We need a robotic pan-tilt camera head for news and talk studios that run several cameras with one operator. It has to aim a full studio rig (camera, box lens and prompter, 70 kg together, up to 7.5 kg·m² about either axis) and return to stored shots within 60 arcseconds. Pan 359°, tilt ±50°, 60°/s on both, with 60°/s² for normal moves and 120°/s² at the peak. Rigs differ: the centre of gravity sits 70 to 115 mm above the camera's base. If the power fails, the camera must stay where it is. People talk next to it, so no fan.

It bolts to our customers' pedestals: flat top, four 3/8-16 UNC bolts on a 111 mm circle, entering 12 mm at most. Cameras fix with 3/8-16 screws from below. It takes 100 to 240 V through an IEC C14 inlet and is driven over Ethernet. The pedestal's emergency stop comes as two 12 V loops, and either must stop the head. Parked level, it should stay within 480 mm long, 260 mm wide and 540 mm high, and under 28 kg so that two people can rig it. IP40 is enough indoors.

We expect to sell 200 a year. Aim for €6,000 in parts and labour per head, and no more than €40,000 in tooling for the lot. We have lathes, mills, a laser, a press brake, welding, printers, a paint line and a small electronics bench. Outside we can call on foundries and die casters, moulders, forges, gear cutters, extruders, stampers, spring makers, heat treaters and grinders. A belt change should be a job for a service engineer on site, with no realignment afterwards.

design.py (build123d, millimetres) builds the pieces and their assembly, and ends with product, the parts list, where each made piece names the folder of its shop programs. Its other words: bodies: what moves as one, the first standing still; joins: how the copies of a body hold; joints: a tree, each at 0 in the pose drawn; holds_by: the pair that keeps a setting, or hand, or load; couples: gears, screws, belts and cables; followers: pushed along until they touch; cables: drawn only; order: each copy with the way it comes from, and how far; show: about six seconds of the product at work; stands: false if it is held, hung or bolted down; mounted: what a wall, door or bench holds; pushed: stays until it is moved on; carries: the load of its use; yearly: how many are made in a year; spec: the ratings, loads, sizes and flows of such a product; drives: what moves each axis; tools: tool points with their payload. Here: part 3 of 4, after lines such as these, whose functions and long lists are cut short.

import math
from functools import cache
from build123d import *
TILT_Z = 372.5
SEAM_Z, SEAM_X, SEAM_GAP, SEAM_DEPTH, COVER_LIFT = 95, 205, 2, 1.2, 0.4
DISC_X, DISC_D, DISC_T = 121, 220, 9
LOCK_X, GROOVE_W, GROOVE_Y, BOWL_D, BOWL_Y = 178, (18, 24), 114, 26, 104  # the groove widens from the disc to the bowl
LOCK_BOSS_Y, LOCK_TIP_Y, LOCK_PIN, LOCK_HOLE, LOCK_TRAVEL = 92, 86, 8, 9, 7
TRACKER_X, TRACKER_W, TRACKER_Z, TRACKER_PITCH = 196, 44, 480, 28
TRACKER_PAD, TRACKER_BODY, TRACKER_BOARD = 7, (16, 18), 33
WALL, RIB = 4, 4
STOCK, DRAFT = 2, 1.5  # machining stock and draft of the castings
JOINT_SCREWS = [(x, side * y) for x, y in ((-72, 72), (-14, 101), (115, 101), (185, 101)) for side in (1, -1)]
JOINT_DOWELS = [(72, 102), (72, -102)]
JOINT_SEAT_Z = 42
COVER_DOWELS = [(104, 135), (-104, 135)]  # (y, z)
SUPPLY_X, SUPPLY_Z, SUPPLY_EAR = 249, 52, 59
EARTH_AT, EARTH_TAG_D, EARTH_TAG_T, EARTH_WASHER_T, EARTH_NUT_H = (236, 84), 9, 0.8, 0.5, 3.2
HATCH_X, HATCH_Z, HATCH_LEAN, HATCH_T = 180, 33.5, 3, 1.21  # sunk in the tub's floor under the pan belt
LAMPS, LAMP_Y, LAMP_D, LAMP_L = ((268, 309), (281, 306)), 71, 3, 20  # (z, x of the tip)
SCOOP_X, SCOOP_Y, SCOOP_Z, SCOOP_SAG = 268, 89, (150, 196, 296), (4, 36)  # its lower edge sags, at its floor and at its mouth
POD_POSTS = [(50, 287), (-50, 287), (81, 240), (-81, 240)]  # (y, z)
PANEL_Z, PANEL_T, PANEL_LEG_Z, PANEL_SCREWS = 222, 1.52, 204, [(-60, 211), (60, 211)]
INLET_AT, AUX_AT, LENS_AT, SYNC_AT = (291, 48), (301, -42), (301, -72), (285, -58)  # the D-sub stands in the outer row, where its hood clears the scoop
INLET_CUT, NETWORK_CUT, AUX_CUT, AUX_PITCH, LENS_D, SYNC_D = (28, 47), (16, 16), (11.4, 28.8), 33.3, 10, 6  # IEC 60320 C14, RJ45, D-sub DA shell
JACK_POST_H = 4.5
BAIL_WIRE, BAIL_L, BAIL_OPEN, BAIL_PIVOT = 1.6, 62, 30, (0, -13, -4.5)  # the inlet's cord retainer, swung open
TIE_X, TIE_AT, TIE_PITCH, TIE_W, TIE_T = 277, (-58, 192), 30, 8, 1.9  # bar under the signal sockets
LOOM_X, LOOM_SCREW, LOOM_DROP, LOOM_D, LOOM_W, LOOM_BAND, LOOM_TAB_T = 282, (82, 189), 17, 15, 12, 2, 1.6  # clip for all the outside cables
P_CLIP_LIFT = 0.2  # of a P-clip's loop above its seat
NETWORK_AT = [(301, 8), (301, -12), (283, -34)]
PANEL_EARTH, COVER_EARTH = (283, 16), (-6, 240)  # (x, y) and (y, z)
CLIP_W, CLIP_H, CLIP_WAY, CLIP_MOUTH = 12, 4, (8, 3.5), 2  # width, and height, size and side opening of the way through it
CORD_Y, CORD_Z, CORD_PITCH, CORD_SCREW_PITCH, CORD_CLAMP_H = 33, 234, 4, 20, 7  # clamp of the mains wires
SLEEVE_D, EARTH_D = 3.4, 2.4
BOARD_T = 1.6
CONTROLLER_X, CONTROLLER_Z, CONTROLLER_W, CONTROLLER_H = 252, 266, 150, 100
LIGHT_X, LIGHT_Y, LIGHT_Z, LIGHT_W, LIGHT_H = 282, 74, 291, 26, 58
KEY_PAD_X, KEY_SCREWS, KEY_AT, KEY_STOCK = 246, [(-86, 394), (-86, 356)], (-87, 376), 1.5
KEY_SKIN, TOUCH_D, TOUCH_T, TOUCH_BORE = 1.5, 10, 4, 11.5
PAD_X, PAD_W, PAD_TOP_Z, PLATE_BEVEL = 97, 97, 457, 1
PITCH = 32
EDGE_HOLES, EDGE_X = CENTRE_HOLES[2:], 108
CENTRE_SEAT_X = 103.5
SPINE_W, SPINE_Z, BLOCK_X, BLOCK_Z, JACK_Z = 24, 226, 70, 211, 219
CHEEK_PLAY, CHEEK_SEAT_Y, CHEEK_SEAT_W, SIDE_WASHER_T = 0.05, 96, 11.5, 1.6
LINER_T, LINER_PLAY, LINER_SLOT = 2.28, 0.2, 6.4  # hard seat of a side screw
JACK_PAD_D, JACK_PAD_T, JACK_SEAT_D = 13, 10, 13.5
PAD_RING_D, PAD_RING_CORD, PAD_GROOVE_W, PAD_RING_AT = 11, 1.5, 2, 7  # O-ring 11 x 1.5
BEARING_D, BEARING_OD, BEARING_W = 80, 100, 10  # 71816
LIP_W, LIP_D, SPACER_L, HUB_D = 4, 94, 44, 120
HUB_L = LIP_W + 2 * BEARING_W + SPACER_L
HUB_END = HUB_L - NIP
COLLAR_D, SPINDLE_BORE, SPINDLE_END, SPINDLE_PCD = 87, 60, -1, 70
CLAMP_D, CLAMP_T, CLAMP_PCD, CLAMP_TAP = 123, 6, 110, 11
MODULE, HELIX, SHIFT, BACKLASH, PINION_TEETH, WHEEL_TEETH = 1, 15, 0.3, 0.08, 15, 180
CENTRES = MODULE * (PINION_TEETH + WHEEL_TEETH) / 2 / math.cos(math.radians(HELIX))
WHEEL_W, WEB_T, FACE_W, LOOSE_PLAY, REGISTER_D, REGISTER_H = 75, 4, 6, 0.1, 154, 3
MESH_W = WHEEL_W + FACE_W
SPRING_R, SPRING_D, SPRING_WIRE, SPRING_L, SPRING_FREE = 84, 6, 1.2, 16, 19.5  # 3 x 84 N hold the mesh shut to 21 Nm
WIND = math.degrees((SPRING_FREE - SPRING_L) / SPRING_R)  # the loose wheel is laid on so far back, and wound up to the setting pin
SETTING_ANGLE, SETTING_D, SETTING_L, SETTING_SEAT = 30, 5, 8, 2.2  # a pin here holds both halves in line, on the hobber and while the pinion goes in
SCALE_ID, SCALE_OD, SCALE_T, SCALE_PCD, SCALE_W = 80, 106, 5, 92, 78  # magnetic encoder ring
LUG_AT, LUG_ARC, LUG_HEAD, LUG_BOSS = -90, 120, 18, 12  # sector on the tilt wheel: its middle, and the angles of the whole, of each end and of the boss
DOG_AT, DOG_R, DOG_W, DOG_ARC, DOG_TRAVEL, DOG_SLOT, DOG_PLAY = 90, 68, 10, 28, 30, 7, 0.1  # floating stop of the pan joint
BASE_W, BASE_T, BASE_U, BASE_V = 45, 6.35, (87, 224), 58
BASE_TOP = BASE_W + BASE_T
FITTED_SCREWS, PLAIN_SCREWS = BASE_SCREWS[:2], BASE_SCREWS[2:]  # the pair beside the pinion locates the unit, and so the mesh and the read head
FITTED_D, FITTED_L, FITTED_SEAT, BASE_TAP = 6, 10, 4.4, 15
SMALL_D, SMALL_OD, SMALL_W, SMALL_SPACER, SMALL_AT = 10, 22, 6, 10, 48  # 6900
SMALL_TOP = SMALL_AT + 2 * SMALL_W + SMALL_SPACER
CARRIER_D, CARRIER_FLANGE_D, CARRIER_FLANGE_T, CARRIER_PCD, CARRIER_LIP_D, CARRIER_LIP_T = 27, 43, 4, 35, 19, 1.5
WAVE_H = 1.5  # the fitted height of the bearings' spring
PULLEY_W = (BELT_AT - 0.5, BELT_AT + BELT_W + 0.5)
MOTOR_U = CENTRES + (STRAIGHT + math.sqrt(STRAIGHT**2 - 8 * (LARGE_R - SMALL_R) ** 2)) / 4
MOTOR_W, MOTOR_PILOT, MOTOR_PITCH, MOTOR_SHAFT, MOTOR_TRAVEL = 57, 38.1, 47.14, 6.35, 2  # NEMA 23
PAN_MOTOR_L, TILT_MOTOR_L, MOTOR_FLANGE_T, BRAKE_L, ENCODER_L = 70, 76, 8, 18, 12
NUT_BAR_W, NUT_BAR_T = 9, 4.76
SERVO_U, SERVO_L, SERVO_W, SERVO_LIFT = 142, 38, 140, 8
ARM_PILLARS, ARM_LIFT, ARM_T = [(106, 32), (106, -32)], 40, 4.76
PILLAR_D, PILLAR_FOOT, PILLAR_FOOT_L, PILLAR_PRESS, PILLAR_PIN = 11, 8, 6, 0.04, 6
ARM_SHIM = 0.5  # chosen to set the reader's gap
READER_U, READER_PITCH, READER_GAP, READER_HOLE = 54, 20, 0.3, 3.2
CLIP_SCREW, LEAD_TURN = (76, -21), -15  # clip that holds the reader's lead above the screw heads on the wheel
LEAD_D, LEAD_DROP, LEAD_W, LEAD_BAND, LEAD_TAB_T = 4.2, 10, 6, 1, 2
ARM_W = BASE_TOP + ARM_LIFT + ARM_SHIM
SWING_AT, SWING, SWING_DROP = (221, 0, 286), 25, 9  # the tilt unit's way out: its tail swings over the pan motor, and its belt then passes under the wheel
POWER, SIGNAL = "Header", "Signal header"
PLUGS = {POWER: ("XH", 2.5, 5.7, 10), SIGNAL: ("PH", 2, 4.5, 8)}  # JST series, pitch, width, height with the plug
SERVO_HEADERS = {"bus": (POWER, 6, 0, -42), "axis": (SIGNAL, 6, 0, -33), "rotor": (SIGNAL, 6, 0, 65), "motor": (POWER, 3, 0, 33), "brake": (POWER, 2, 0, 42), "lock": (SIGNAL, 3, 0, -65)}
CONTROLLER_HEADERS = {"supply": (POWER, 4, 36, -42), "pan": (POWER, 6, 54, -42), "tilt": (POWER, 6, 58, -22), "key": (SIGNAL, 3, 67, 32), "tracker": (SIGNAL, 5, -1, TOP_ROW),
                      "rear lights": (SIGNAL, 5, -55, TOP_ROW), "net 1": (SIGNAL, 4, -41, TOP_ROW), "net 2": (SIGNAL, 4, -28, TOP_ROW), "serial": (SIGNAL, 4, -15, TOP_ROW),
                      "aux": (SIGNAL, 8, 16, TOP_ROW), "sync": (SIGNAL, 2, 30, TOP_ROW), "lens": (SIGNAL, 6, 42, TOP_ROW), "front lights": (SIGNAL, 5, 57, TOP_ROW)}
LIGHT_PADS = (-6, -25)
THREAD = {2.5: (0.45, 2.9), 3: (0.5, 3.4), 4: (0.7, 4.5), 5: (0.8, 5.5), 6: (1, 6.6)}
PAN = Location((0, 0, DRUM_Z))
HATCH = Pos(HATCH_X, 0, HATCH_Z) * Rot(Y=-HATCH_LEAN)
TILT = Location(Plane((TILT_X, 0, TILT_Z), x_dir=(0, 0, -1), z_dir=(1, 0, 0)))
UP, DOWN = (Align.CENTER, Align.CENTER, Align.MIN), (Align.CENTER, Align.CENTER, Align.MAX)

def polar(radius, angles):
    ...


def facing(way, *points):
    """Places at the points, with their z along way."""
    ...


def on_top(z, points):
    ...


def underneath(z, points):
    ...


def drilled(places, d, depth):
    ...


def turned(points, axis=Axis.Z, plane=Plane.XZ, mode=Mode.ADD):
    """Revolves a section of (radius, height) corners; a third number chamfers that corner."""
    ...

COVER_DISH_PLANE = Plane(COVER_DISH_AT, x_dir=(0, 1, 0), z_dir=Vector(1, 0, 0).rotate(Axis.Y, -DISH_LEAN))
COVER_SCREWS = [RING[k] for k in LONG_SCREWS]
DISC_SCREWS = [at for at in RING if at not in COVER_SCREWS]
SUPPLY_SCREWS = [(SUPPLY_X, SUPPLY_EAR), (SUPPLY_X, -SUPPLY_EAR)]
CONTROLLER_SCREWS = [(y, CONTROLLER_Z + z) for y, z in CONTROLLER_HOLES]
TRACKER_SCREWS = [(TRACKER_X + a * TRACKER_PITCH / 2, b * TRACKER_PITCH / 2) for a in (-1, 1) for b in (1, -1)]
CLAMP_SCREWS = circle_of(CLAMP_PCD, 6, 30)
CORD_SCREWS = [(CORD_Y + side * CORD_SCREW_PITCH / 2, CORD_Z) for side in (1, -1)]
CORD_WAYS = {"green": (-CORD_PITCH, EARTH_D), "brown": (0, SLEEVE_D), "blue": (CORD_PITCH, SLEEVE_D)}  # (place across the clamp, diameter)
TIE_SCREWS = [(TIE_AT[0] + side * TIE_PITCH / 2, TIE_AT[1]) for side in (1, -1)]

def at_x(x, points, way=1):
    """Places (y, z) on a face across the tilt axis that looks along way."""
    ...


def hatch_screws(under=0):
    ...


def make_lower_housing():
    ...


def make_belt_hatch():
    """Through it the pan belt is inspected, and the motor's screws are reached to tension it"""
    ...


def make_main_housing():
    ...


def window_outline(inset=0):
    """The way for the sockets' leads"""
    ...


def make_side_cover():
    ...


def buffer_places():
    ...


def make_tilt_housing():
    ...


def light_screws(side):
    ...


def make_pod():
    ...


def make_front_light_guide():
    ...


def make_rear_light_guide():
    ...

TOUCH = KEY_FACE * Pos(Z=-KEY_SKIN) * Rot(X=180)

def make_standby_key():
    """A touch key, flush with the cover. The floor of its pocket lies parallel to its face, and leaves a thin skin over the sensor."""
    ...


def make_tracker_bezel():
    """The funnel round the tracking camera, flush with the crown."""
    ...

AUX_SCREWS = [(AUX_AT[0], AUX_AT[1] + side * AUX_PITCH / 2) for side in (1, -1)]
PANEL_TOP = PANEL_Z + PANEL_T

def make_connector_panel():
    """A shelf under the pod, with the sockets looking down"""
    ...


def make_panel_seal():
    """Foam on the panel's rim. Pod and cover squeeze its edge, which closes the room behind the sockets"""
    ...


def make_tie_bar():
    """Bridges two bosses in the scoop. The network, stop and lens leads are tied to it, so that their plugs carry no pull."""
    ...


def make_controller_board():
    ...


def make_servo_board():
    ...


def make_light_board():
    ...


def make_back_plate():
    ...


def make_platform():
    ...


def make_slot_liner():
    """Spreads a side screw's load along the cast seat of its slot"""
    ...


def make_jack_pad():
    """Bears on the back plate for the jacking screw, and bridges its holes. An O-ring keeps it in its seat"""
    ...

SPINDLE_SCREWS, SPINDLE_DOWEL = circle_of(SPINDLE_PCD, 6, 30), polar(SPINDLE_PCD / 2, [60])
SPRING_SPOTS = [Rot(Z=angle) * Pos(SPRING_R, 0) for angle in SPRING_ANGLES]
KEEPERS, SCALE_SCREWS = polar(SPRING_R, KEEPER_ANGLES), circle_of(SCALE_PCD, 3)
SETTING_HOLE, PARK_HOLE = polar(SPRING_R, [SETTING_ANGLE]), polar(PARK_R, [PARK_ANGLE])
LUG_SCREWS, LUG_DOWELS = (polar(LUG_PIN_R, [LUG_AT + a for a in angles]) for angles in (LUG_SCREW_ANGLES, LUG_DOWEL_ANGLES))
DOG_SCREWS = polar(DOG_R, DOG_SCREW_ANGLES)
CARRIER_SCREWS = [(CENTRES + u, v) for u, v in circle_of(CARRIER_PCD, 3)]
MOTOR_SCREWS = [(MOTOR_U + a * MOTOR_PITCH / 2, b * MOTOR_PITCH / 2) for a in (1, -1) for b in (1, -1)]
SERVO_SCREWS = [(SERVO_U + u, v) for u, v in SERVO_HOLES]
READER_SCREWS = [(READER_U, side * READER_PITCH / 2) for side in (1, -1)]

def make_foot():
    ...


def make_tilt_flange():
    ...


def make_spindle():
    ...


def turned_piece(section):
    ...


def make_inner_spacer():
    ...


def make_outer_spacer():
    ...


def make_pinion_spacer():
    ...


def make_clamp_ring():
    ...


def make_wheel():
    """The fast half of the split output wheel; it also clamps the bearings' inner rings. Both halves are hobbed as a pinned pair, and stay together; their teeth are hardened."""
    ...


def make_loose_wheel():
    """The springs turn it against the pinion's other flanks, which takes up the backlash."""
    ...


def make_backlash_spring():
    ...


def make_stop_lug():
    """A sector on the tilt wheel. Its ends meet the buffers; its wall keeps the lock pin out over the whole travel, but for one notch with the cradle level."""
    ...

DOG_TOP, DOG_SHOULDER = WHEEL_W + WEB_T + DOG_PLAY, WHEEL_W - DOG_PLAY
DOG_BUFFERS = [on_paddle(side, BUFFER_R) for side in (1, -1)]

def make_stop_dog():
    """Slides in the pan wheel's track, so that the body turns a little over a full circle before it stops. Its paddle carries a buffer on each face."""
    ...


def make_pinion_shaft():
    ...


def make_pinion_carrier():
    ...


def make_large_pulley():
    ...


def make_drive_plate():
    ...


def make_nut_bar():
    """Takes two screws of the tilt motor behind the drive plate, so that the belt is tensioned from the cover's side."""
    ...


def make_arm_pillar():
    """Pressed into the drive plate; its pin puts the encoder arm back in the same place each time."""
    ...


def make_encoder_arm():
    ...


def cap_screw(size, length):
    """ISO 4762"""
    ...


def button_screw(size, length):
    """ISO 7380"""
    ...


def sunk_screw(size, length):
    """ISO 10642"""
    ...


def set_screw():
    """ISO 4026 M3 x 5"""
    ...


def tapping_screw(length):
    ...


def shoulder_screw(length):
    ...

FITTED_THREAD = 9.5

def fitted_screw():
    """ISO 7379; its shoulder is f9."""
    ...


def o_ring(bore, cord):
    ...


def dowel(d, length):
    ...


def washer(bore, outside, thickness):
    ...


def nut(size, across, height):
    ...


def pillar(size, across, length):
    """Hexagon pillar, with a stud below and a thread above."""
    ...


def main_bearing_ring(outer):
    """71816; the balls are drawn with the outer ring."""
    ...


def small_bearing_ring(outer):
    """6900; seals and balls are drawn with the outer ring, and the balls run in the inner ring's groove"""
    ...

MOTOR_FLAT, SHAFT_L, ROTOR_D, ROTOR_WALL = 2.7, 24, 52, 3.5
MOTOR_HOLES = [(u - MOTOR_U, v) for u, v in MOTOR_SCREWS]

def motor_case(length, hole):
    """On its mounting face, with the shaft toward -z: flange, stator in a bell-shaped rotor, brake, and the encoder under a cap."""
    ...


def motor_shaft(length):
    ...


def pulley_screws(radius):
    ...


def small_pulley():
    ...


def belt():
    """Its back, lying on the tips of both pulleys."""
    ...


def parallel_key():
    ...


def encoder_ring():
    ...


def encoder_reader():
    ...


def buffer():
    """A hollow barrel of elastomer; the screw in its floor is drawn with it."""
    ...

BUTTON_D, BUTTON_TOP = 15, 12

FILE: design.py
def lock_body():
    """Push-push locking plunger, on the floor of its bowl with z outward."""
    inside = LOCK_BOSS_Y - BOWL_Y - 2
    return turned_piece([(LOCK_PIN / 2 + 0.05, inside), (7, inside, 0.8), (7, 0), (9.5, 0), (9.5, 7, 0.5), (BUTTON_D / 2 + 0.1, 7), (BUTTON_D / 2 + 0.1, 1), (LOCK_PIN / 2 + 0.05, 1)])


def lock_pin():
    tip, under = LOCK_TIP_Y - BOWL_Y, 1 + LOCK_TRAVEL
    return turned_piece([(0, tip), (LOCK_PIN / 2, tip, 1), (LOCK_PIN / 2, under), (BUTTON_D / 2, under), (BUTTON_D / 2, BUTTON_TOP, 1), (0, BUTTON_TOP)])


SUPPLY_SIZE = (36, 104, 62)


def supply():
    with BuildPart() as unit:
        Box(*SUPPLY_SIZE, align=UP)
        Box(20, 2 * SUPPLY_EAR + 12, 2, align=UP)
        drilled(on_top(2, [(0, SUPPLY_EAR), (0, -SUPPLY_EAR)]), THREAD[4][1], 2)
        with Locations((0, 40, SUPPLY_SIZE[2]), (0, -40, SUPPLY_SIZE[2])):  # mains plug and output plug
            Box(20, 9, 8, align=UP)
    return unit.part


def snap_in(cut, height):
    """A socket's body, flange and barbs, on the panel's underside."""
    width, length = cut[0] - 0.6, cut[1] - 0.6
    Box(width, length, height, align=UP)
    Box(cut[0] + 2.5, cut[1] + 2.5, 1.5, align=DOWN)
    with BuildSketch(Plane.XZ) as barbs:
        Polygon((-width / 2 - 0.8, PANEL_T + 0.05), (width / 2 + 0.8, PANEL_T + 0.05), (width / 2, PANEL_T + 6), (-width / 2, PANEL_T + 6), align=None)
    extrude(barbs.sketch, 3, both=True)


def mains_inlet():
    with BuildPart() as inlet:
        snap_in(INLET_CUT, 34)
        with BuildSketch(Plane.XY.offset(-1.5)):  # IEC 60320 C14
            Polygon((-12, -21), (12, -21), (12, -9), (8, -5), (-8, -5), (-12, -9), align=None)
        extrude(amount=17, mode=Mode.SUBTRACT)
        with Locations((-7, -15, 15.5), (7, -15, 15.5), (0, -11, 15.5)):
            Box(2, 4, 14, align=DOWN)
        with Locations((0, 2, -1.5), (0, 15, -1.5)):  # fuse drawer and rocker
            Box(20, 9, 1.5, align=DOWN)
        with Locations(*[(side * 13.7, BAIL_PIVOT[1], -1.5) for side in (1, -1)]):  # ears for the cord retainer
            Box(3, 6, 6, align=DOWN)
        drilled(facing((1, 0, 0), Vector(BAIL_PIVOT) + (16, 0, 0)), BAIL_WIRE + 0.1, 32)
    return inlet.part


def cord_retainer():
    """A bail of spring wire, hanging from its pivots. Its fork snaps round the cord behind the plug."""
    half = [(12.4, 0, 0), (17.4, 0, 0), (17.4, 0, -20), (6.5, 0, -46), (3.8, 0, -BAIL_L), (3.8, 8, -BAIL_L)]
    with BuildPart() as bail:
        with BuildLine() as path:
            FilletPolyline(*half, *[(-x, y, z) for x, y, z in half[::-1]], radius=2)
        with BuildSketch(Plane.YZ.offset(half[0][0])):
            Circle(BAIL_WIRE / 2)
        sweep(path=path.line)
    return bail.part

def p_clip(d, drop, width, band, tab, hole):
    """A P-clip, on its screw's seat, with the cable's way along x. Band and lining are drawn as one"""
    outer = d / 2 + band
    with BuildPart() as clip:
        with BuildSketch(Plane.YZ):
            with Locations((-drop, P_CLIP_LIFT)):
                Circle(outer, align=(Align.CENTER, Align.MIN))
            with Locations((width / 2, 0)):
                Rectangle(drop + width / 2, tab, align=(Align.MAX, Align.MIN))
            with Locations((-drop, outer + P_CLIP_LIFT)):
                Circle(d / 2, mode=Mode.SUBTRACT)
        extrude(amount=width / 2, both=True)
        fillet(clip.edges().filter_by(Axis.Z).group_by(Axis.Y)[-1], width / 3)
        drilled(on_top(tab, [(0, 0)]), hole, tab)
    return clip.part


def network_socket():
    with BuildPart() as socket:
        snap_in(NETWORK_CUT, 24)
        with Locations((0, 0, -1.5)):  # RJ45
            Box(8.3, 11.9, 15, align=UP, mode=Mode.SUBTRACT)
    return socket.part


def aux_socket():
    """High-density D-sub 26, on the panel's top."""
    with BuildPart() as socket:
        with BuildSketch():
            RectangleRounded(12.5, 39.2, 1)
        extrude(amount=5)
        with BuildSketch() as shell:
            Polygon((-4, -12.3), (4, -11), (4, 11), (-4, 12.3), align=None)
            fillet(shell.vertices(), 2)
        extrude(amount=6, both=True)
        Box(10, 26, 14, align=UP)
        drilled(on_top(5, [(0, AUX_PITCH / 2), (0, -AUX_PITCH / 2)]), 3, 5)
    return socket.part


def round_socket(d):
    return turned_piece([(0, -1), (d / 2 - 1.5, -1), (d / 2 - 1.5, -6), (d / 2, -6), (d / 2, -2), (d / 2 + 2, -2), (d / 2 + 2, 0), (d / 2, 0), (d / 2, 9), (d / 2 - 1, 9), (d / 2 - 1, 16), (0, 16)])


def window_grommet():
    """Edge strip, cut to length and pressed round the window."""
    with BuildPart() as strip:
        for x, length, inset in ((SCOOP_X - WALL - 1, 1, -3), (SCOOP_X - WALL, WALL, 0), (SCOOP_X, 1, -3)):
            with BuildSketch(Plane.YZ.offset(x)):
                add(window_outline(inset))
                add(window_outline(1.5), mode=Mode.SUBTRACT)
            extrude(amount=length)
    return strip.part


def cable_clip():
    """On its adhesive face, with the way along y. A lead is pressed in from the side, with its plug on."""
    width, height = CLIP_WAY
    with BuildPart() as clip:
        Box(CLIP_W, CLIP_W, 1.5, align=UP)
        Box(width + 2.5, CLIP_W / 2, CLIP_H + height / 2 + 1.2, align=UP)
        with Locations((0, 0, CLIP_H)):
            Box(width, CLIP_W, height, mode=Mode.SUBTRACT)
        with Locations((0, 0, CLIP_H - height / 2)):
            Box(width, CLIP_W, CLIP_MOUTH, align=(Align.MIN, Align.CENTER, Align.MIN), mode=Mode.SUBTRACT)
    return clip.part


def cord_clamp():
    """Saddle and bar, screwed down on the three mains wires; the ways lie along y. The two are drawn as one"""
    with BuildPart() as clamp:
        with BuildSketch():
            SlotCenterToCenter(CORD_SCREW_PITCH, 8)
            with GridLocations(CORD_SCREW_PITCH, 0, 2, 1):
                Circle(THREAD[3][1] / 2, mode=Mode.SUBTRACT)
        extrude(amount=CORD_CLAMP_H)
        for beside, d in CORD_WAYS.values():
            drilled(facing((0, 1, 0), (beside, 4, CLIP_H)), d, 8)
    return clamp.part


def tracking_camera():
    """A lens in a ring of eight lamps, looking up, on a square board that the bezel's screws pass through."""
    with BuildPart() as camera:
        with BuildSketch():
            RectangleRounded(TRACKER_BOARD, TRACKER_BOARD, 2)
            with GridLocations(TRACKER_PITCH, TRACKER_PITCH, 2, 2):
                Circle(THREAD[2.5][1] / 2, mode=Mode.SUBTRACT)
        extrude(amount=BOARD_T)
        Box(*TRACKER_BODY, 11, align=DOWN)
        turned([(0, 0), (15, 0), (15, 3), (8, 3), (8, 6, 0.5), (6.5, 6), (6, 5), (3, 6), (0, 6.3)])
        with Locations((0, 0, 3)), PolarLocations(11.2, 8, 22.5):
            Box(3.4, 3.4, 1.6, align=UP)
    return camera.part


def header(kind, poles):
    """A keyed header. Its plug comes with the cable and goes in last; the two are drawn as one"""
    _, pitch, width, height = PLUGS[kind]
    with BuildPart() as plug:
        Box((poles + 1) * pitch - 0.1, width, 0.7 * height, align=UP)
        Box((poles + 0.3) * pitch, width - 1.5, height, align=UP)
    return plug.part


# ================================================================ assembly

AXES = (PAN, TILT)
CONTROLLER = Location(Plane((CONTROLLER_X, 0, CONTROLLER_Z), x_dir=(0, -1, 0), z_dir=(-1, 0, 0)))
SERVO = Pos(SERVO_U, 0, BASE_TOP + SERVO_LIFT)
LIGHTS = [Location(Plane((LIGHT_X, side * LIGHT_Y, LIGHT_Z), x_dir=(0, 1, 0), z_dir=(1, 0, 0))) for side in (-1, 1)]
MOTOR, PINION = Pos(MOTOR_U, 0, BASE_TOP), Pos(CENTRES, 0)
LEAD_CLIP = Pos(*CLIP_SCREW, ARM_W + ARM_T) * Rot(Z=LEAD_TURN)
LOCK = facing((0, -1, 0), (LOCK_X, -BOWL_Y, TILT_Z))[0]
BEARING_SPOTS = [Pos(Z=LIP_W), Pos(Z=HUB_L - BEARING_W)]
SMALL_SPOTS = [PINION * Pos(Z=SMALL_AT), PINION * Pos(Z=SMALL_TOP - SMALL_W)]
SIDE_SEATS = [facing((0, side, 0), (EDGE_X, side * (CHEEK_SEAT_Y + LINER_T), EDGE_HOLES[0]))[0] for side in (-1, 1)]
TUB_EARTH = Pos(*EARTH_AT, SUPPLY_Z)
EARTH_STUDS = [Pos(*PANEL_EARTH, PANEL_TOP), Location(Plane((SCOOP_X, *COVER_EARTH), x_dir=(0, 1, 0), z_dir=(1, 0, 0)))]  # on the panel and on the cover, both under the pod
EARTH_TIERS = [stud * Pos(Z=k * (EARTH_WASHER_T + EARTH_NUT_H + EARTH_TAG_T)) for stud in EARTH_STUDS for k in range(3)]  # a first nut fixes the stud; then each tag has a nut of its own
EARTH_TAGS = [TUB_EARTH * Pos(Z=EARTH_WASHER_T + k * EARTH_TAG_T) for k in (0, 1)] + [tier * Pos(Z=-EARTH_TAG_T) for k, tier in enumerate(EARTH_TIERS) if k % 3]
INLET = Pos(*INLET_AT, PANEL_Z)
TIE, LOOM = (Location(Plane((x, *at), x_dir=(0, 1, 0), z_dir=(1, 0, 0))) for x, at in ((TIE_X, TIE_AT), (LOOM_X, LOOM_SCREW)))
CORD = Location(Plane((SCOOP_X - WALL, CORD_Y, CORD_Z), x_dir=(0, 1, 0), z_dir=(-1, 0, 0)))
CLIPS = [Pos(SEAM_X - STOCK - 1, 0, TRACKER_Z - TRACKER_PAD) * Rot(Y=DRAFT) * Pos(X=28) * Rot(Z=90) * Rot(X=180),  # keep the tracking camera's cable clear of the tilt wheel
         COVER_DISH_PLANE.location * Pos(Z=-WALL) * Rot(X=180)]
LINERS = [Location(Plane((EDGE_X, side * CHEEK_SEAT_Y, EDGE_HOLES[0] - PITCH / 2), x_dir=(0, 0, 1), z_dir=(0, side, 0))) for side in (-1, 1)]
JACK_PAD = at_x(PAD_X, [(0, JACK_Z)], -1)[0]
DOG, LUG = PAN * Rot(Z=DOG_AT), TILT * Rot(Z=LUG_AT)


def both(*places):
    """The same places on the pan joint, then on the tilt joint."""
    return [axis * place for axis in AXES for place in places]


def header_place(board, spec):
    return board * Pos(*spec[2:], BOARD_T)


HEADERS = [(f"Servo board-{k + 1}", spec[:2], header_place(axis * SERVO, spec)) for k, axis in enumerate(AXES) for spec in SERVO_HEADERS.values()]
HEADERS += [("Controller board-1", spec[:2], header_place(CONTROLLER, spec)) for spec in CONTROLLER_HEADERS.values()]


def headers(*size):
    return [at * header(*size) for _, its, at in HEADERS if its == size]


def placed(piece, places):
    return [place * piece for place in places]


if __name__ == "__main__":
    assembly = Compound(children=[
        PAN * make_foot(),  # Foot-1
        Location() * make_lower_housing(),  # Lower housing-1
        Location() * make_main_housing(),  # Main housing-1
        Location() * make_side_cover(),  # Side cover-1
        TILT * make_tilt_housing(),  # Tilt housing-1
        TILT * make_tilt_flange(),  # Tilt flange-1
        *placed(cap_screw(5, 65), underneath(JOINT_SEAT_Z, JOINT_SCREWS)),  # Housing screw
        *placed(dowel(5, 16), on_top(SEAM_Z - 8, JOINT_DOWELS) + at_x(SEAM_X - 8, COVER_DOWELS)),  # Housing dowel
        *placed(cap_screw(5, 12), at_x(DISC_X + 5.2, DISC_SCREWS, -1)),  # Disc screw
        *placed(cap_screw(5, 90), at_x(DISC_X + 5.2, COVER_SCREWS, -1)),  # Cover screw
        HATCH * Pos(Z=-HATCH_T) * make_belt_hatch(),  # Belt hatch-1
        *placed(button_screw(3, 5), hatch_screws(HATCH_T)),  # Hatch screw

        Location() * make_back_plate(),  # Back plate-1
        Location() * make_platform(),  # Platform-1
        *placed(cap_screw(6, 25), at_x(CENTRE_SEAT_X, [(0, TILT_Z + k * PITCH) for k in (-1, 0, 1)], -1)),  # Centre screw
        *placed(make_slot_liner(), LINERS),  # Slot liner
        *placed(washer(6.4, 11, SIDE_WASHER_T), SIDE_SEATS),  # Side washer
        *placed(cap_screw(6, 25), [seat * Pos(Z=SIDE_WASHER_T) for seat in SIDE_SEATS]),  # Side screw
        JACK_PAD * Pos(Z=JACK_PAD_T + 20) * cap_screw(6, 20),  # Jacking screw-1
        JACK_PAD * make_jack_pad(),  # Jack pad-1
        JACK_PAD * Pos(Z=PAD_RING_AT) * o_ring(PAD_RING_D, PAD_RING_CORD),  # Pad ring-1

        *placed(make_spindle(), AXES),  # Spindle
        *placed(main_bearing_ring(False), both(*BEARING_SPOTS)),  # Main bearing inner
        *placed(main_bearing_ring(True), both(*BEARING_SPOTS)),  # Main bearing outer
        *placed(make_inner_spacer(), both(Pos(Z=LIP_W + BEARING_W))),  # Inner spacer
        *placed(make_outer_spacer(), both(Pos(Z=LIP_W + BEARING_W))),  # Outer spacer
        *placed(make_clamp_ring(), both(Pos(Z=HUB_L))),  # Clamp ring
        *placed(sunk_screw(4, 16), both(*on_top(HUB_L + CLAMP_T, CLAMP_SCREWS))),  # Clamp screw
        *placed(dowel(4, 12), both(*on_top(SPINDLE_END - 5, SPINDLE_DOWEL), *on_top(HUB_END - 7, SPINDLE_DOWEL))),  # Spindle dowel
        *placed(cap_screw(5, 20), [PAN * at for at in underneath(SPINDLE_END - 10, SPINDLE_SCREWS)]),  # Foot screw
        *placed(cap_screw(5, 16), [TILT * at for at in underneath(SPINDLE_END - 6, SPINDLE_SCREWS)]),  # Flange screw
        *placed(make_wheel(), AXES),  # Wheel
        *placed(make_loose_wheel(), AXES),  # Loose wheel
        *placed(make_backlash_spring(), both(*[spot * Pos(0, -SPRING_L / 2, MESH_W) * Rot(X=-90) for spot in SPRING_SPOTS])),  # Backlash spring
        *placed(shoulder_screw(FACE_W), both(*on_top(MESH_W + FACE_W, KEEPERS))),  # Keeper screw
        *placed(shoulder_screw(SETTING_L), both(*on_top(WHEEL_W + WEB_T + SETTING_L, PARK_HOLE))),  # Setting pin
        *placed(cap_screw(5, 20), both(*on_top(SCALE_W, SPINDLE_SCREWS))),  # Wheel screw
        *placed(encoder_ring(), AXES),  # Encoder ring
        *placed(sunk_screw(3, 8), both(*on_top(SCALE_W + SCALE_T, SCALE_SCREWS))),  # Ring screw
        DOG * make_stop_dog(),  # Stop dog-1
        *placed(washer(4.3, 12, 1), [DOG * at for at in on_top(DOG_TOP, DOG_SCREWS)]),  # Dog washer
        *placed(button_screw(4, 10), [DOG * at for at in on_top(DOG_TOP + 1, DOG_SCREWS)]),  # Dog screw
        LUG * make_stop_lug(),  # Stop lug-1
        *placed(dowel(4, 12), [TILT * at for at in on_top(WHEEL_W - 8, LUG_DOWELS)]),  # Lug dowel
        *placed(cap_screw(5, 16), [TILT * at for at in on_top(WHEEL_W + WEB_T, LUG_SCREWS)]),  # Lug screw
        *placed(buffer(), [TILT * at for at in buffer_places()] + [DOG * at for at in DOG_BUFFERS]),  # Buffer
        LOCK * lock_body(),  # Lock body-1
        LOCK * lock_pin(),  # Lock pin-1

        *placed(make_drive_plate(), AXES),  # Drive plate
        *placed(fitted_screw(), both(*on_top(BASE_TOP, FITTED_SCREWS))),  # Fitted screw
        *placed(washer(5.3, 10, 1), both(*on_top(BASE_TOP, PLAIN_SCREWS))),  # Drive washer
        *placed(cap_screw(5, 16), both(*on_top(BASE_TOP + 1, PLAIN_SCREWS))),  # Drive screw
        *placed(make_pinion_carrier(), both(PINION)),  # Pinion carrier
        *placed(cap_screw(4, 10), both(*on_top(BASE_TOP + CARRIER_FLANGE_T, CARRIER_SCREWS))),  # Carrier screw
        *placed(make_pinion_shaft(), both(PINION)),  # Pinion shaft
        *placed(small_bearing_ring(False), both(*SMALL_SPOTS)),  # Pinion bearing inner
        *placed(small_bearing_ring(True), both(*SMALL_SPOTS)),  # Pinion bearing outer
        *placed(make_pinion_spacer(), both(PINION * Pos(Z=SMALL_AT + SMALL_W))),  # Pinion spacer
        *placed(washer(CARRIER_LIP_D - 2, SMALL_OD - 0.3, WAVE_H), both(PINION * Pos(Z=SMALL_TOP))),  # Wave spring
        *placed(parallel_key(), both(PINION)),  # Pulley key
        *placed(make_large_pulley(), both(PINION)),  # Large pulley
        *placed(washer(4.3, 12, 1), both(PINION * Pos(Z=PULLEY_W[0] - 1))),  # End washer
        *placed(button_screw(4, 10), both(*underneath(PULLEY_W[0] - 1, [(CENTRES, 0)]))),  # End screw
        PAN * MOTOR * motor_case(PAN_MOTOR_L, 4),  # Pan motor-1
        PAN * MOTOR * motor_shaft(PAN_MOTOR_L),  # Pan motor shaft-1
        TILT * MOTOR * motor_case(TILT_MOTOR_L, THREAD[4][1]),  # Tilt motor-1
        TILT * MOTOR * motor_shaft(TILT_MOTOR_L),  # Tilt motor shaft-1
        *placed(washer(4.3, 9, 0.8), [PAN * at for at in underneath(BASE_W, MOTOR_SCREWS)]),  # Motor washer
        *placed(cap_screw(4, 12), [PAN * at for at in underneath(BASE_W - 0.8, MOTOR_SCREWS)]),  # Motor screw
        *placed(make_nut_bar(), [TILT * Pos(MOTOR_U, side * MOTOR_PITCH / 2, BASE_W - NUT_BAR_T) for side in (1, -1)]),  # Nut bar
        *placed(cap_screw(4, 20), [TILT * at for at in on_top(BASE_TOP + MOTOR_FLANGE_T, MOTOR_SCREWS)]),  # Bar screw
        *placed(small_pulley(), both(Pos(MOTOR_U, 0))),  # Motor pulley
        *placed(set_screw(), both(*[Pos(MOTOR_U, 0) * at for at in pulley_screws(MOTOR_FLAT + 5)])),  # Pulley screw
        *placed(belt(), AXES),  # Belt
        *placed(pillar(3, 5.5, SERVO_LIFT), both(*on_top(BASE_TOP, SERVO_SCREWS))),  # Board pillar
        *placed(make_servo_board(), both(SERVO)),  # Servo board
        *placed(cap_screw(3, 6), both(*on_top(BASE_TOP + SERVO_LIFT + BOARD_T, SERVO_SCREWS))),  # Servo screw
        *placed(make_arm_pillar(), both(*on_top(BASE_TOP, ARM_PILLARS))),  # Arm pillar
        *placed(washer(PILLAR_PIN, 12, ARM_SHIM), both(*on_top(ARM_W - ARM_SHIM, ARM_PILLARS))),  # Arm shim
        *placed(make_encoder_arm(), both(Pos(Z=ARM_W))),  # Encoder arm
        *placed(washer(3.2, 9, 0.8), both(*on_top(ARM_W + ARM_T, ARM_PILLARS))),  # Arm washer
        *placed(cap_screw(3, 8), both(*on_top(ARM_W + ARM_T + 0.8, ARM_PILLARS))),  # Arm screw
        *placed(encoder_reader(), AXES),  # Encoder reader
        *placed(cap_screw(3, 10), both(*on_top(ARM_W + ARM_T, READER_SCREWS))),  # Reader screw
        *placed(p_clip(LEAD_D, LEAD_DROP, LEAD_W, LEAD_BAND, LEAD_TAB_T, 3.2), both(LEAD_CLIP)),  # Lead clip
        *placed(cap_screw(3, 6), both(LEAD_CLIP * Pos(Z=LEAD_TAB_T))),  # Clip screw

        Pos(SUPPLY_X, 0, SUPPLY_Z) * supply(),  # Power supply-1
        *placed(cap_screw(4, 10), on_top(SUPPLY_Z + 2, SUPPLY_SCREWS)),  # Supply screw
        *placed(washer(4.3, 8, EARTH_WASHER_T), [TUB_EARTH, *EARTH_TIERS]),  # Toothed washer
        *placed(washer(4.3, EARTH_TAG_D, EARTH_TAG_T), EARTH_TAGS),  # Earth tag
        EARTH_TAGS[1] * Pos(Z=EARTH_TAG_T) * cap_screw(4, 10),  # Earth screw-1
        *placed(cap_screw(4, 20), underneath(PANEL_Z, [PANEL_EARTH]) + at_x(SCOOP_X - WALL, [COVER_EARTH], -1)),  # Earth stud
        *placed(nut(4, 7, EARTH_NUT_H), [tier * Pos(Z=EARTH_WASHER_T) for tier in EARTH_TIERS]),  # Earth nut
        Location() * window_grommet(),  # Window grommet-1
        *placed(cable_clip(), CLIPS),  # Cable clip
        CORD * cord_clamp(),  # Cord clamp-1
        *placed(button_screw(3, 12), at_x(SCOOP_X - WALL - CORD_CLAMP_H, CORD_SCREWS, -1)),  # Cord screw
        Location() * make_connector_panel(),  # Connector panel-1
        Pos(Z=PANEL_TOP) * make_panel_seal(),  # Panel seal-1
        *placed(cap_screw(4, 10), at_x(SCOOP_X + PANEL_T, PANEL_SCREWS)),  # Panel screw
        INLET * mains_inlet(),  # Mains inlet-1
        INLET * Pos(BAIL_PIVOT) * Rot(X=BAIL_OPEN) * cord_retainer(),  # Cord retainer-1
        TIE * make_tie_bar(),  # Tie bar-1
        *placed(button_screw(3, 8), at_x(TIE_X + TIE_T, TIE_SCREWS)),  # Tie screw
        LOOM * p_clip(LOOM_D, LOOM_DROP, LOOM_W, LOOM_BAND, LOOM_TAB_T, 5.3),  # Loom clip-1
        LOOM * Pos(Z=LOOM_TAB_T) * cap_screw(5, 12),  # Loom screw-1
        *placed(network_socket(), on_top(PANEL_Z, NETWORK_AT)),  # Network socket
        Pos(*AUX_AT, PANEL_TOP) * aux_socket(),  # Auxiliary socket-1
        *placed(pillar(3, 5, JACK_POST_H), underneath(PANEL_Z, AUX_SCREWS)),  # Jack post
        Pos(*LENS_AT, PANEL_Z) * round_socket(LENS_D),  # Lens socket-1
        Pos(*LENS_AT, PANEL_TOP) * nut(LENS_D, 13, 2.5),  # Lens socket nut-1
        Pos(*SYNC_AT, PANEL_Z) * round_socket(SYNC_D),  # Sync socket-1
        Pos(*SYNC_AT, PANEL_TOP) * nut(SYNC_D, 8, 2.5),  # Sync socket nut-1
        CONTROLLER * make_controller_board(),  # Controller board-1
        *placed(cap_screw(3, 8), at_x(CONTROLLER_X - BOARD_T, CONTROLLER_SCREWS, -1)),  # Controller screw
        *headers(POWER, 2),  # Header 2
        *headers(POWER, 3),  # Header 3
        *headers(POWER, 4),  # Header 4
        *headers(POWER, 6),  # Header 6
        *headers(SIGNAL, 2),  # Signal header 2
        *headers(SIGNAL, 3),  # Signal header 3
        *headers(SIGNAL, 4),  # Signal header 4
        *headers(SIGNAL, 5),  # Signal header 5
        *headers(SIGNAL, 6),  # Signal header 6
        *headers(SIGNAL, 8),  # Signal header 8
        Location() * make_pod(),  # Pod-1
        *placed(tapping_screw(13), at_x(SCOOP_X - WALL, POD_POSTS, -1)),  # Pod screw
        Location() * make_front_light_guide(),  # Front light guide-1
        Location() * make_rear_light_guide(),  # Rear light guide-1
        *placed(dowel(LAMP_D, LAMP_L), facing((-1, 0, 0), *[(x, -LAMP_Y, z) for z, x in LAMPS])),  # Status light pipe
        *placed(make_light_board(), LIGHTS),  # Light board
        *placed(tapping_screw(9.5), at_x(LIGHT_X, light_screws(-1) + light_screws(1), -1)),  # Light screw
        Location() * make_standby_key(),  # Standby key-1
        TOUCH * dowel(TOUCH_D, TOUCH_T),  # Touch sensor-1
        *placed(cap_screw(3, 8), at_x(KEY_PAD_X - 3, KEY_SCREWS, -1)),  # Key screw
        Pos(TRACKER_X, 0, TRACKER_Z) * tracking_camera(),  # Tracking camera-1
        Location() * make_tracker_bezel(),  # Tracker bezel-1
        *placed(cap_screw(2.5, 10), on_top(TRACKER_Z + 4, TRACKER_SCREWS)),  # Bezel screw
    ])


# ================================================================ product

BLACK, SATIN = "#24272b paint", "#202225 paint"
ALUMINIUM, CASTING, GEAR_STEEL = "aluminium 6061-T6", "aluminium A356", "alloy steel 42CrMo4"  # castings come heat-treated to T6, and this steel tempered
GEAR_RATIO = WHEEL_TEETH / PINION_TEETH
PLUS_X, MINUS_X, PLUS_Z, MINUS_Z = [1, 0, 0], [-1, 0, 0], [0, 0, 1], [0, 0, -1]


def made(name, material, finish, **more):
    return {name: {"folder": name.lower().replace(" ", "_"), "material": material, "finish": finish, **more}}


def bought(name, what, finish=None, **more):
    return {name: {"bought": what, **({"finish": finish} if finish else {}), **more}}


def thread(size, start, end, male=False, pitch=None):
    return {"male": male, "d": size, "pitch": pitch or THREAD[size][0], "from": list(start), "to": list(end)}


def copies(name, count, axis=0):
    """The copies of a piece that has so many on each joint; axis 0 is pan and 1 is tilt."""
    return [f"{name}-{axis * count + k + 1}" for k in range(count)]


def of(axis, *pieces):
    return [copy for piece in pieces for copy in copies(*(piece if isinstance(piece, tuple) else (piece, 1)), axis)]


def point(place, *at):
    return [round(v, 2) for v in (place * Pos(*at)).position]


def way(place, *along):
    return [round(b - a, 2) for a, b in zip(point(place, 0, 0, 0), point(place, *along))]


def headers_on(board):
    return [f"{kind} {poles}-{sum(h[1] == (kind, poles) for h in HEADERS[:k + 1])}" for k, (on, (kind, poles), _) in enumerate(HEADERS) if on == board]


def spindle_parts(axis):
    """The loose wheel turns against its springs by the backlash only, and is counted with the fast one"""
    return of(axis, "Spindle", ("Main bearing inner", 2), "Inner spacer", ("Spindle dowel", 2), "Wheel", "Loose wheel", ("Backlash spring", 3), ("Keeper screw", 3), "Setting pin", ("Wheel screw", 6), "Encoder ring", ("Ring screw", 3))


def pinion_parts(axis):
    return of(axis, "Pinion shaft", ("Pinion bearing inner", 2), "Pinion spacer", "Pulley key", "Large pulley", "End washer", "End screw")


def put(names, along=None, travel=20, **more):
    return {"put": [names] if isinstance(names, str) else names, **({"from": along, "travel": travel} if along else {}), **more}


def bearing_steps(axis, housing):
    """The bearing pair goes into its housing; then the spindle comes from outside."""
    inward, outward = way(AXES[axis], 0, 0, 1), way(AXES[axis], 0, 0, -1)
    inner, outer = copies("Main bearing inner", 2, axis), copies("Main bearing outer", 2, axis)
    face, screws = ("Foot-1", "Foot screw") if axis == 0 else ("Tilt flange-1", "Flange screw")
    return [put(housing), put([inner[0], outer[0]], inward, 75), put(of(axis, "Outer spacer", "Inner spacer"), inward, 65), put([inner[1], outer[1]], inward),
            put(of(axis, "Clamp ring"), inward), put(copies("Clamp screw", 6, axis), inward, 25),
            {"group": f"spindle {axis + 1}", "steps": [put(of(axis, "Spindle")), put(copies("Spindle dowel", 2, axis)[0], outward), put(copies("Spindle dowel", 2, axis)[1], inward),
                                                       put(face, outward), put(copies(screws, 6), outward, 30)]},
            put(f"@spindle {axis + 1}", outward, 90)]


def wheel_steps(axis):
    """The springs are laid in free, and the halves' sliding faces are greased. With the fast half in a fixture, a pin spanner in two keeper holes winds the loose half up,
    until the setting pin can be screwed through both. The pin stays there until the drive is in mesh."""
    inward, outward = way(AXES[axis], 0, 0, 1), way(AXES[axis], 0, 0, -1)
    wound = put(of(axis, "Loose wheel"), inward, turn={"at": point(AXES[axis], 0, 0, MESH_W), "axis": inward, "angle": -WIND})
    buffers = [put(f"Buffer-{k + 3}", way(DOG * at, 0, 0, 1), 12) for k, at in enumerate(DOG_BUFFERS)]
    dog = [{"group": "dog", "steps": [put("Stop dog-1"), *buffers]}, put("@dog", outward), put(copies("Dog washer", 2), inward), put(copies("Dog screw", 2), inward)]
    lug = [{"group": "lug", "steps": [put("Stop lug-1"), put(copies("Lug dowel", 2), inward)]}, put("@lug", outward), put(copies("Lug screw", 3), inward, 25)]
    return [{"group": f"wheel {axis + 1}", "steps": [put(of(axis, "Wheel")), put(copies("Backlash spring", 3, axis), inward), wound, put(copies("Keeper screw", 3, axis), inward),
                                                     put(of(axis, "Encoder ring"), inward), put(copies("Ring screw", 3, axis), inward), *(lug if axis else dog)]},
            put(f"@wheel {axis + 1}", inward, 50), put(copies("Wheel screw", 6, axis), inward, 30)]

def drive_steps(axis):
    """The drive unit is built and its belt tensioned on the bench, and wheel and pinion get 5 g of tacky gear grease, DIN 51825 KP2K-30, which is renewed with the belt.
    The pan unit is lowered beside its wheel and slid in until its fitted screws enter; the tilt unit is swung in through the cover's opening, with the column on the tub.
    The setting pin is then taken from the rim and parked in the web. For a new tilt belt the cradle is locked, the pin is set again, and the unit comes out the same way."""
    place, name, n = AXES[axis], ("Pan", "Tilt")[axis], axis + 1
    inward, outward, radial = way(place, 0, 0, 1), way(place, 0, 0, -1), way(place, 1, 0, 0)
    inner, outer, set_screws = (copies(piece, 2, axis) for piece in ("Pinion bearing inner", "Pinion bearing outer", "Pulley screw"))
    shaft = [put(f"Pinion shaft-{n}"), put(f"Wave spring-{n}", outward, 48), put([inner[1], outer[1]], outward, 45), put(f"Pinion spacer-{n}", outward, 40), put([inner[0], outer[0]], outward, 30), put(f"Pinion carrier-{n}", inward, 45)]
    motor = [put([f"{name} motor-1", f"{name} motor shaft-1"]), put(f"Motor pulley-{n}", outward, 28), put(set_screws[0], radial, 10), put(set_screws[1], way(place, 0, 1, 0), 10)]
    screws = [put(copies("Nut bar", 2), outward), put(copies("Bar screw", 4), inward, 90)] if axis else [put(copies("Motor washer", 4), outward), put(copies("Motor screw", 4), outward, 25)]
    servo = [put(f"Servo board-{n}"), put(headers_on(f"Servo board-{n}"), inward)]
    way_in = {"turn": {"at": list(SWING_AT), "axis": [0, -1, 0], "angle": SWING}, "path": [way(place, SWING_DROP, 0, 0), way(place, 0, 0, 120)]} if axis else {"path": [way(place, 34, 0, 0), way(place, 0, 0, 110)]}
    reader = [put(f"Encoder arm-{n}"), put(f"Encoder reader-{n}", outward), put(copies("Reader screw", 2, axis), inward), put(f"Lead clip-{n}", inward), put(f"Clip screw-{n}", inward)]
    return [{"group": f"drive {n}", "steps": [
        put(f"Drive plate-{n}"), put(copies("Arm pillar", 2, axis), inward), {"group": f"pinion {n}", "steps": shaft}, put(f"@pinion {n}", inward, 30), put(copies("Carrier screw", 3, axis), inward, 30),
        put(f"Pulley key-{n}", outward, 25), put(f"Large pulley-{n}", outward, 25), put(f"End washer-{n}", outward), put(f"End screw-{n}", outward),
        {"group": f"motor {n}", "steps": motor}, put(f"@motor {n}", inward, 35), *screws,
        put(f"Belt-{n}", in_place="wound"),  # the endless belt is slipped over both pulleys, with the motor slid in
        put(copies("Board pillar", 4, axis), inward), {"group": f"servo {n}", "steps": servo}, put(f"@servo {n}", inward, 80), put(copies("Servo screw", 4, axis), inward)]},
        put(f"@drive {n}", **way_in), put(copies("Fitted screw", 2, axis), inward, 25), put(copies("Drive washer", 2, axis), inward), put(copies("Drive screw", 2, axis), inward, 25),
        put(f"Setting pin-{n}", inward), put(copies("Arm shim", 2, axis), inward), {"group": f"reader {n}", "steps": reader}, put(f"@reader {n}", inward), put(copies("Arm washer", 2, axis), inward), put(copies("Arm screw", 2, axis), inward)]


def earth_steps(k):
    """Each nut is drawn tight with a deep socket before the next tag goes on. The incoming earth lies lowest, so that the onward one comes off without slackening it."""
    washers, nuts, tags = copies("Toothed washer", 7)[1 + 3 * k:], copies("Earth nut", 3, k), copies("Earth tag", 2, k + 1)
    stack = [washers[0], nuts[0], tags[0], washers[1], nuts[1], tags[1], washers[2], nuts[2]]
    return [put(f"Earth stud-{k + 1}", way(EARTH_STUDS[k], 0, 0, -1), 25), *[put(copy, way(EARTH_STUDS[k], 0, 0, 1), 25) for copy in stack]]


def lead(d, finish, *stations):
    """A cable on the panning body, through (point, direction) stations."""
    return {"d": d, "finish": finish, "through": [["body", list(at), list(along)] for at, along in stations]}


def leaving(board, spec, beside=0):
    place = header_place(board, spec)
    return point(place, beside, 0, PLUGS[spec[0]][3]), way(place, 0, 0, 1)


def entering(board, spec, beside=0):
    at, along = leaving(board, spec, beside)
    return at, [-v for v in along]


def joint_leads(place, motor_length):
    """Motor phases, brake, motor encoder and axis encoder, each to its header on the servo board. The last is clipped to the encoder arm, clear of the wheel."""
    station = lambda at, along: (point(place, *at), way(place, *along))
    end = lambda name: entering(place * SERVO, SERVO_HEADERS[name])
    clipped = [(point(place * LEAD_CLIP, x, -LEAD_DROP, P_CLIP_LIFT + LEAD_BAND + LEAD_D / 2), way(place * LEAD_CLIP, 1, 0, 0)) for x in (-LEAD_W / 2, LEAD_W / 2)]
    cap, side = BASE_TOP + motor_length - ENCODER_L, MOTOR_W / 2 - 0.5
    return [lead(3.8, "orange rubber", station((MOTOR_U, side, 72), (0, 1, 0)), station((MOTOR_U - 16, 42, 78), (-1, 0, 0.5)), station((SERVO_U + 14, 35, 86), (-1, -0.3, 0)), end("motor")),
            lead(3, "red rubber", station((MOTOR_U, side - 1, cap - BRAKE_L / 2), (0, 1, 0)), station((MOTOR_U - 18, 46, 97), (-1, 0, -0.2)), station((SERVO_U + 16, 43, 92), (-1, -0.1, -0.3)), end("brake")),
            lead(3, "grey rubber", station((MOTOR_U, 24, cap + ENCODER_L / 2), (0, 1, 0)), station((MOTOR_U - 6, 50, cap - 6), (-0.6, 0.6, -1)), station((SERVO_U + 20, 64, 90), (-1, 0.1, -0.3)), end("rotor")),
            lead(LEAD_D, "grey rubber", station((READER_U, -14, 88.5), (0, -1, 0)), station((READER_U + 4, -26, 94), (0.7, -0.6, 0.8)), *clipped, station((SERVO_U - 26, -39, 100), (1, 0, -0.1)), end("axis"))]


def over_the_board(name, lane):
    """From a place (y, z) in the window up behind the controller, and in a loop over its top edge to a header in front."""
    spec, behind = CONTROLLER_HEADERS[name], (CONTROLLER_X + SCOOP_X - WALL) / 2
    (x, y, z), _ = leaving(CONTROLLER, spec)
    aside = (y - lane[0]) / 40
    return [((SCOOP_X - 1, *lane), MINUS_X), ((behind, lane[0] + 4 * aside, lane[1] + 10), (0, aside, 1)), ((behind, y - 2 * aside, z + 8), (0, aside / 2, 1)),
            ((x + 3, y, z + 19), MINUS_X), ((x - 9, y, z + 9.5), MINUS_Z), entering(CONTROLLER, spec)]


def socket_lead(at, height, name, lane, d=2.5):
    return lead(d, "blue rubber", ((*at, PANEL_Z + height), PLUS_Z), *over_the_board(name, (lane, 268)))


def light_lead(board, name, lane):
    start, x = point(board, *LIGHT_PADS, 0), (SCOOP_X + LIGHT_X) / 2
    inward = math.copysign(1, -start[1])
    return lead(2, "grey rubber", (start, MINUS_X), ((x, start[1] + 7 * inward, start[2] + 4), (0, inward, 0.8)), ((x - 1, lane[0] - 8 * inward, lane[1]), (0, inward, 0)), *over_the_board(name, lane))


def through(clip, heading, beside=0):
    return point(clip, beside, 0, CLIP_H), way(clip, 0, heading, 0)


def at_tag(k, angle, along):
    """A wire's end on the rim of one of the earth tags."""
    return point(EARTH_TAGS[k], *polar(EARTH_TAG_D / 2, [angle])[0], EARTH_TAG_T / 2), along


def service_loop(side, k):
    """Slack between the cover and the tub. No lead with a plug is taut before the cover is drawn off by 130, and the earth not before 200."""
    x = 254 - 4 * k
    return [((x, side * 66, 196), (0, side, -0.3)), ((x, side * 98, 170), MINUS_Z), ((x, side * 68, 146), (0, -side, -0.15))]


def through_the_clamp(colour):
    """Over the window's sill, and down through the cord clamp."""
    beside = CORD_WAYS[colour][0]
    x, y = SCOOP_X - WALL - CLIP_H, CORD_Y + beside
    return [(((INLET_AT[0] + x) / 2, y, 271), MINUS_X), ((x, y, 256), MINUS_Z), through(CORD, 1, beside), ((x, y, 224), MINUS_Z)]


def mains_wire(colour, k):
    """Doubly insulated from the inlet's boot to the supply's plug."""
    y = CORD_Y + CORD_WAYS[colour][0]
    return lead(SLEEVE_D, f"{colour} rubber", ((INLET_AT[0], y, PANEL_Z + 34), PLUS_Z), *through_the_clamp(colour), *service_loop(1, k), supply_pin(6 - 6 * k, 40, -1))


def earth_wire(*stations):
    return lead(EARTH_D, "green rubber", *stations)


def supply_wire(finish, k):
    pin = PLUGS[POWER][1] * (k - 1.5)
    loop = [(at, [-v for v in along]) for at, along in service_loop(-1, k)[::-1]]
    return lead(1.7, finish, supply_pin(-pin, -40, 1), *loop, ((231 - 2 * k, pin - 37, 213), PLUS_Z), entering(CONTROLLER, CONTROLLER_HEADERS["supply"], -pin))


def lock_wire(finish, k):
    """From the lock's switch down the wall, clear of the tilt wheel."""
    stations = (((LOCK_X, 1 - LOCK_BOSS_Y, TILT_Z - 7), MINUS_Z), ((LOCK_X + 1, -90.5, 354), MINUS_Z), ((183, -98, 321), (0.2, 0, -1)), ((200, -88, 275), (0.3, 0.4, -1)), ((208, -69, 243), (0, 0.4, -1)))
    return lead(1.2, finish, *[((x + 1.4 * (k - 0.5), y, z), along) for (x, y, z), along in stations], entering(TILT * SERVO, SERVO_HEADERS["lock"], PLUGS[SIGNAL][1] * (k - 1)))


def supply_pin(x, y, heading):
    return (SUPPLY_X + x, y, SUPPLY_Z + SUPPLY_SIZE[2] + 8), (0, 0, heading)


BODY = [
    *of(0, "Lower housing", "Main housing", "Side cover", "Tilt housing", ("Housing screw", 8), ("Housing dowel", 4), ("Disc screw", 8), ("Cover screw", 4), "Belt hatch", ("Hatch screw", 4), ("Buffer", 2), "Lock body",
        "Pan motor", ("Motor washer", 4), ("Motor screw", 4), "Tilt motor", ("Nut bar", 2), ("Bar screw", 4),
        "Power supply", ("Supply screw", 2), ("Earth tag", 6), ("Toothed washer", 7), "Earth screw", ("Earth stud", 2), ("Earth nut", 6), "Window grommet", ("Cable clip", 2), "Cord clamp", ("Cord screw", 2),
        "Tie bar", ("Tie screw", 2), "Loom clip", "Loom screw", "Connector panel", "Panel seal", ("Panel screw", 2), "Mains inlet", ("Network socket", 3), "Auxiliary socket", ("Jack post", 2),
        "Lens socket", "Lens socket nut", "Sync socket", "Sync socket nut", "Controller board", ("Controller screw", 4), "Pod", ("Pod screw", 4), "Front light guide", "Rear light guide",
        ("Status light pipe", 2), ("Light board", 2), ("Light screw", 4), "Standby key", "Touch sensor", ("Key screw", 2), "Tracking camera", "Tracker bezel", ("Bezel screw", 4)),
    *[copy for axis in (0, 1) for copy in of(
        axis, ("Main bearing outer", 2), "Outer spacer", "Clamp ring", ("Clamp screw", 6), "Drive plate", ("Fitted screw", 2), ("Drive washer", 2), ("Drive screw", 2), "Pinion carrier", "Wave spring", ("Carrier screw", 3), ("Pinion bearing outer", 2),
        "Belt", ("Board pillar", 4), "Servo board", ("Servo screw", 4), ("Arm pillar", 2), ("Arm shim", 2), "Encoder arm", ("Arm washer", 2), ("Arm screw", 2), "Encoder reader", ("Reader screw", 2), "Lead clip", "Clip screw")],
    *[copy for board in ("Servo board-1", "Servo board-2", "Controller board-1") for copy in headers_on(board)],
]
MOTOR_UNIT = "outer-rotor brushless servo motor, NEMA 23, 48 V {} A peak, {} Nm rated, {} Nm peak, rotor 0.8 kg cm2, with spring-applied brake 0.6 Nm 48 V 6 W and multi-turn absolute encoder"
PAN_MOTOR, TILT_MOTOR = MOTOR_UNIT.format(1.6, 0.21, 0.63), MOTOR_UNIT.format(2.4, 0.32, 0.95)
MAIN_BEARING = "angular contact ball bearing 71816, 80 x 100 x 10, a third filled with lithium grease NLGI 2"
INLET_UNIT = "snap-in mains inlet IEC C14, 250 V, with switch, filter, T3.15 A fuse, insulating boot and wire cord retainer"
LARGE_WASHER = "large washer M4, 4.3 x 12 x 1"
LOCK_UNIT = "push-push locking plunger M14 x 1.5, pin 8, with return spring, heart-cam latch and status switch"
BLACK_SCREWS = {"Housing screw": "M5x65", "Disc screw": "M5x12", "Cover screw": "M5x90", "Bezel screw": "M2.5x10", "Foot screw": "M5x20", "Flange screw": "M5x16", "Panel screw": "M4x10"}
BRIGHT_SCREWS = {"Centre screw": "M6x25", "Side screw": "M6x25", "Jacking screw": "M6x20", "Wheel screw": "M5x20", "Lug screw": "M5x16", "Drive screw": "M5x16", "Carrier screw": "M4x10", "Motor screw": "M4x12", "Bar screw": "M4x20",
                 "Servo screw": "M3x6", "Arm screw": "M3x8", "Reader screw": "M3x10", "Clip screw": "M3x6", "Supply screw": "M4x10", "Earth screw": "M4x10", "Earth stud": "M4x20", "Loom screw": "M5x12",
                 "Controller screw": "M3x8", "Key screw": "M3x8"}

product = {
    "name": "Robotic studio pan and tilt head, 70 kg",
    "yearly": 200,
    "pieces": {
        **made("Foot", ALUMINIUM, SATIN),
        **made("Lower housing", CASTING, BLACK),
        **made("Main housing", CASTING, BLACK),
        **made("Side cover", CASTING, BLACK),
        **made("Tilt housing", CASTING, BLACK),
        **made("Belt hatch", "aluminium 5052-H32", BLACK),
        **made("Tilt flange", ALUMINIUM, SATIN),
        **made("Back plate", ALUMINIUM, SATIN),
        **made("Platform", CASTING, BLACK),
        **made("Slot liner", "wear steel 450 HB", "blackened steel"),
        **made("Jack pad", "brass C360", "brass"),
        **made("Spindle", GEAR_STEEL, "steel"),
        **made("Inner spacer", "steel C45", "steel"),
        **made("Outer spacer", "steel C45", "steel"),
        **made("Clamp ring", ALUMINIUM, "aluminium"),
        **made("Wheel", GEAR_STEEL, "steel"),
        **made("Loose wheel", GEAR_STEEL, "steel"),
        **made("Backlash spring", "spring steel", "steel"),
        **made("Stop dog", "aluminium 7075-T6", "aluminium"),
        **made("Stop lug", "aluminium 7075-T6", "aluminium"),
        **made("Drive plate", ALUMINIUM, "aluminium"),
        **made("Pinion carrier", ALUMINIUM, "aluminium"),
        **made("Pinion shaft", "case-hardening steel 16MnCr5", "steel"),
        **made("Pinion spacer", "stainless steel 303", "steel"),
        **made("Nut bar", "mild steel S235", "zinc steel"),
        **made("Arm pillar", "stainless steel 303", "steel"),
        **made("Large pulley", ALUMINIUM, "aluminium"),
        **made("Encoder arm", "aluminium 5052-H32", "aluminium"),
        **made("Connector panel", "steel DC01", "zinc steel"),
        **made("Tie bar", "steel DC01", "blackened steel"),
        **made("Panel seal", "foam", "black rubber"),
        **made("Pod", "PC-ABS V0", BLACK),
        **made("Standby key", "PA12", BLACK),
        **made("Tracker bezel", "PA12", BLACK),
        **made("Front light guide", "resin", "#6fe04a plastic"),
        **made("Rear light guide", "resin", "#6fe04a plastic"),
        **made("Controller board", "FR4", "green plastic"),
        **made("Servo board", "FR4", "green plastic"),
        **made("Light board", "FR4", "green plastic"),
        **{name: {"bought": f"ISO4762 {size}", "finish": "blackened steel"} for name, size in BLACK_SCREWS.items()},
        **{name: {"bought": f"ISO4762 {size}", "finish": "zinc steel"} for name, size in BRIGHT_SCREWS.items()},
        **bought("Clamp screw", "ISO10642 M4x16"),
        **bought("Dog screw", "ISO7380 M4x10"),
        **bought("End screw", "ISO7380 M4x10"),
        **bought("Hatch screw", "ISO7380 M3x5", "blackened steel"),
        **bought("Cord screw", "ISO7380 M3x12", "blackened steel"),
        **bought("Tie screw", "ISO7380 M3x8", "zinc steel"),
        **bought("Earth nut", "ISO4032 M4"),
        **bought("Ring screw", "ISO10642 M3x8"),
        **bought("Pulley screw", "ISO4026 M3x5"),
        **bought("Pod screw", "TAPPING 2.9x13"),
        **bought("Light screw", "TAPPING 2.9x9.5"),
        **bought("Housing dowel", "ISO2338 5x16"),
        **bought("Spindle dowel", "ISO2338 4x12"),
        **bought("Lug dowel", "ISO2338 4x12"),
        **bought("Pad ring", "ORING 11x1.5"),
        **bought("Drive washer", "ISO7089 M5"),
        **bought("Motor washer", "ISO7089 M4"),
        **bought("Side washer", "small washer ISO 7092 M6, 6.4 x 11 x 1.6", "steel", material="steel"),
        **bought("Arm shim", "shim washer DIN 988, 6 x 12 x 0.5", "steel", material="steel"),
        **bought("Arm washer", "large washer M3, 3.2 x 9 x 0.8", "zinc steel", material="steel"),
        **bought("End washer", LARGE_WASHER, "zinc steel", material="steel"),
        **bought("Dog washer", LARGE_WASHER, "zinc steel", material="steel"),
        **{name: {"bought": f"shoulder screw 5 x {length}, M4", "finish": "steel", "material": "steel", "threads": [thread(4, (0, 0, -length), (0, 0, -length - 5), True)]}
           for name, length in (("Keeper screw", FACE_W), ("Setting pin", SETTING_L))},
        **bought("Fitted screw", "shoulder screw ISO 7379, 6 x 10, M5", "steel", material="steel", threads=[thread(5, (0, 0, -FITTED_L), (0, 0, -FITTED_L - FITTED_THREAD), True)]),
        **bought("Wave spring", "nested wave spring for a bore of 22, 160 N at 1.5 high, 2.8 free", "steel", material="spring steel", grams=1),
        **bought("Pulley key", "parallel key DIN 6885 A 3 x 3 x 18", "steel", material="steel"),
        **bought("Main bearing inner", MAIN_BEARING, "steel", material="steel", grams=60),
        **bought("Main bearing outer", MAIN_BEARING, "steel", material="steel", grams=90),
        **bought("Pinion bearing inner", "BEARING 6900"),
        **bought("Pinion bearing outer", "BEARING 6900"),
        **bought("Pan motor", PAN_MOTOR, "black paint", material="aluminium", grams=590, threads=[thread(4, (*at, 0), (*at, MOTOR_FLANGE_T)) for at in MOTOR_HOLES]),
        **bought("Pan motor shaft", PAN_MOTOR, "steel", material="steel", grams=230),
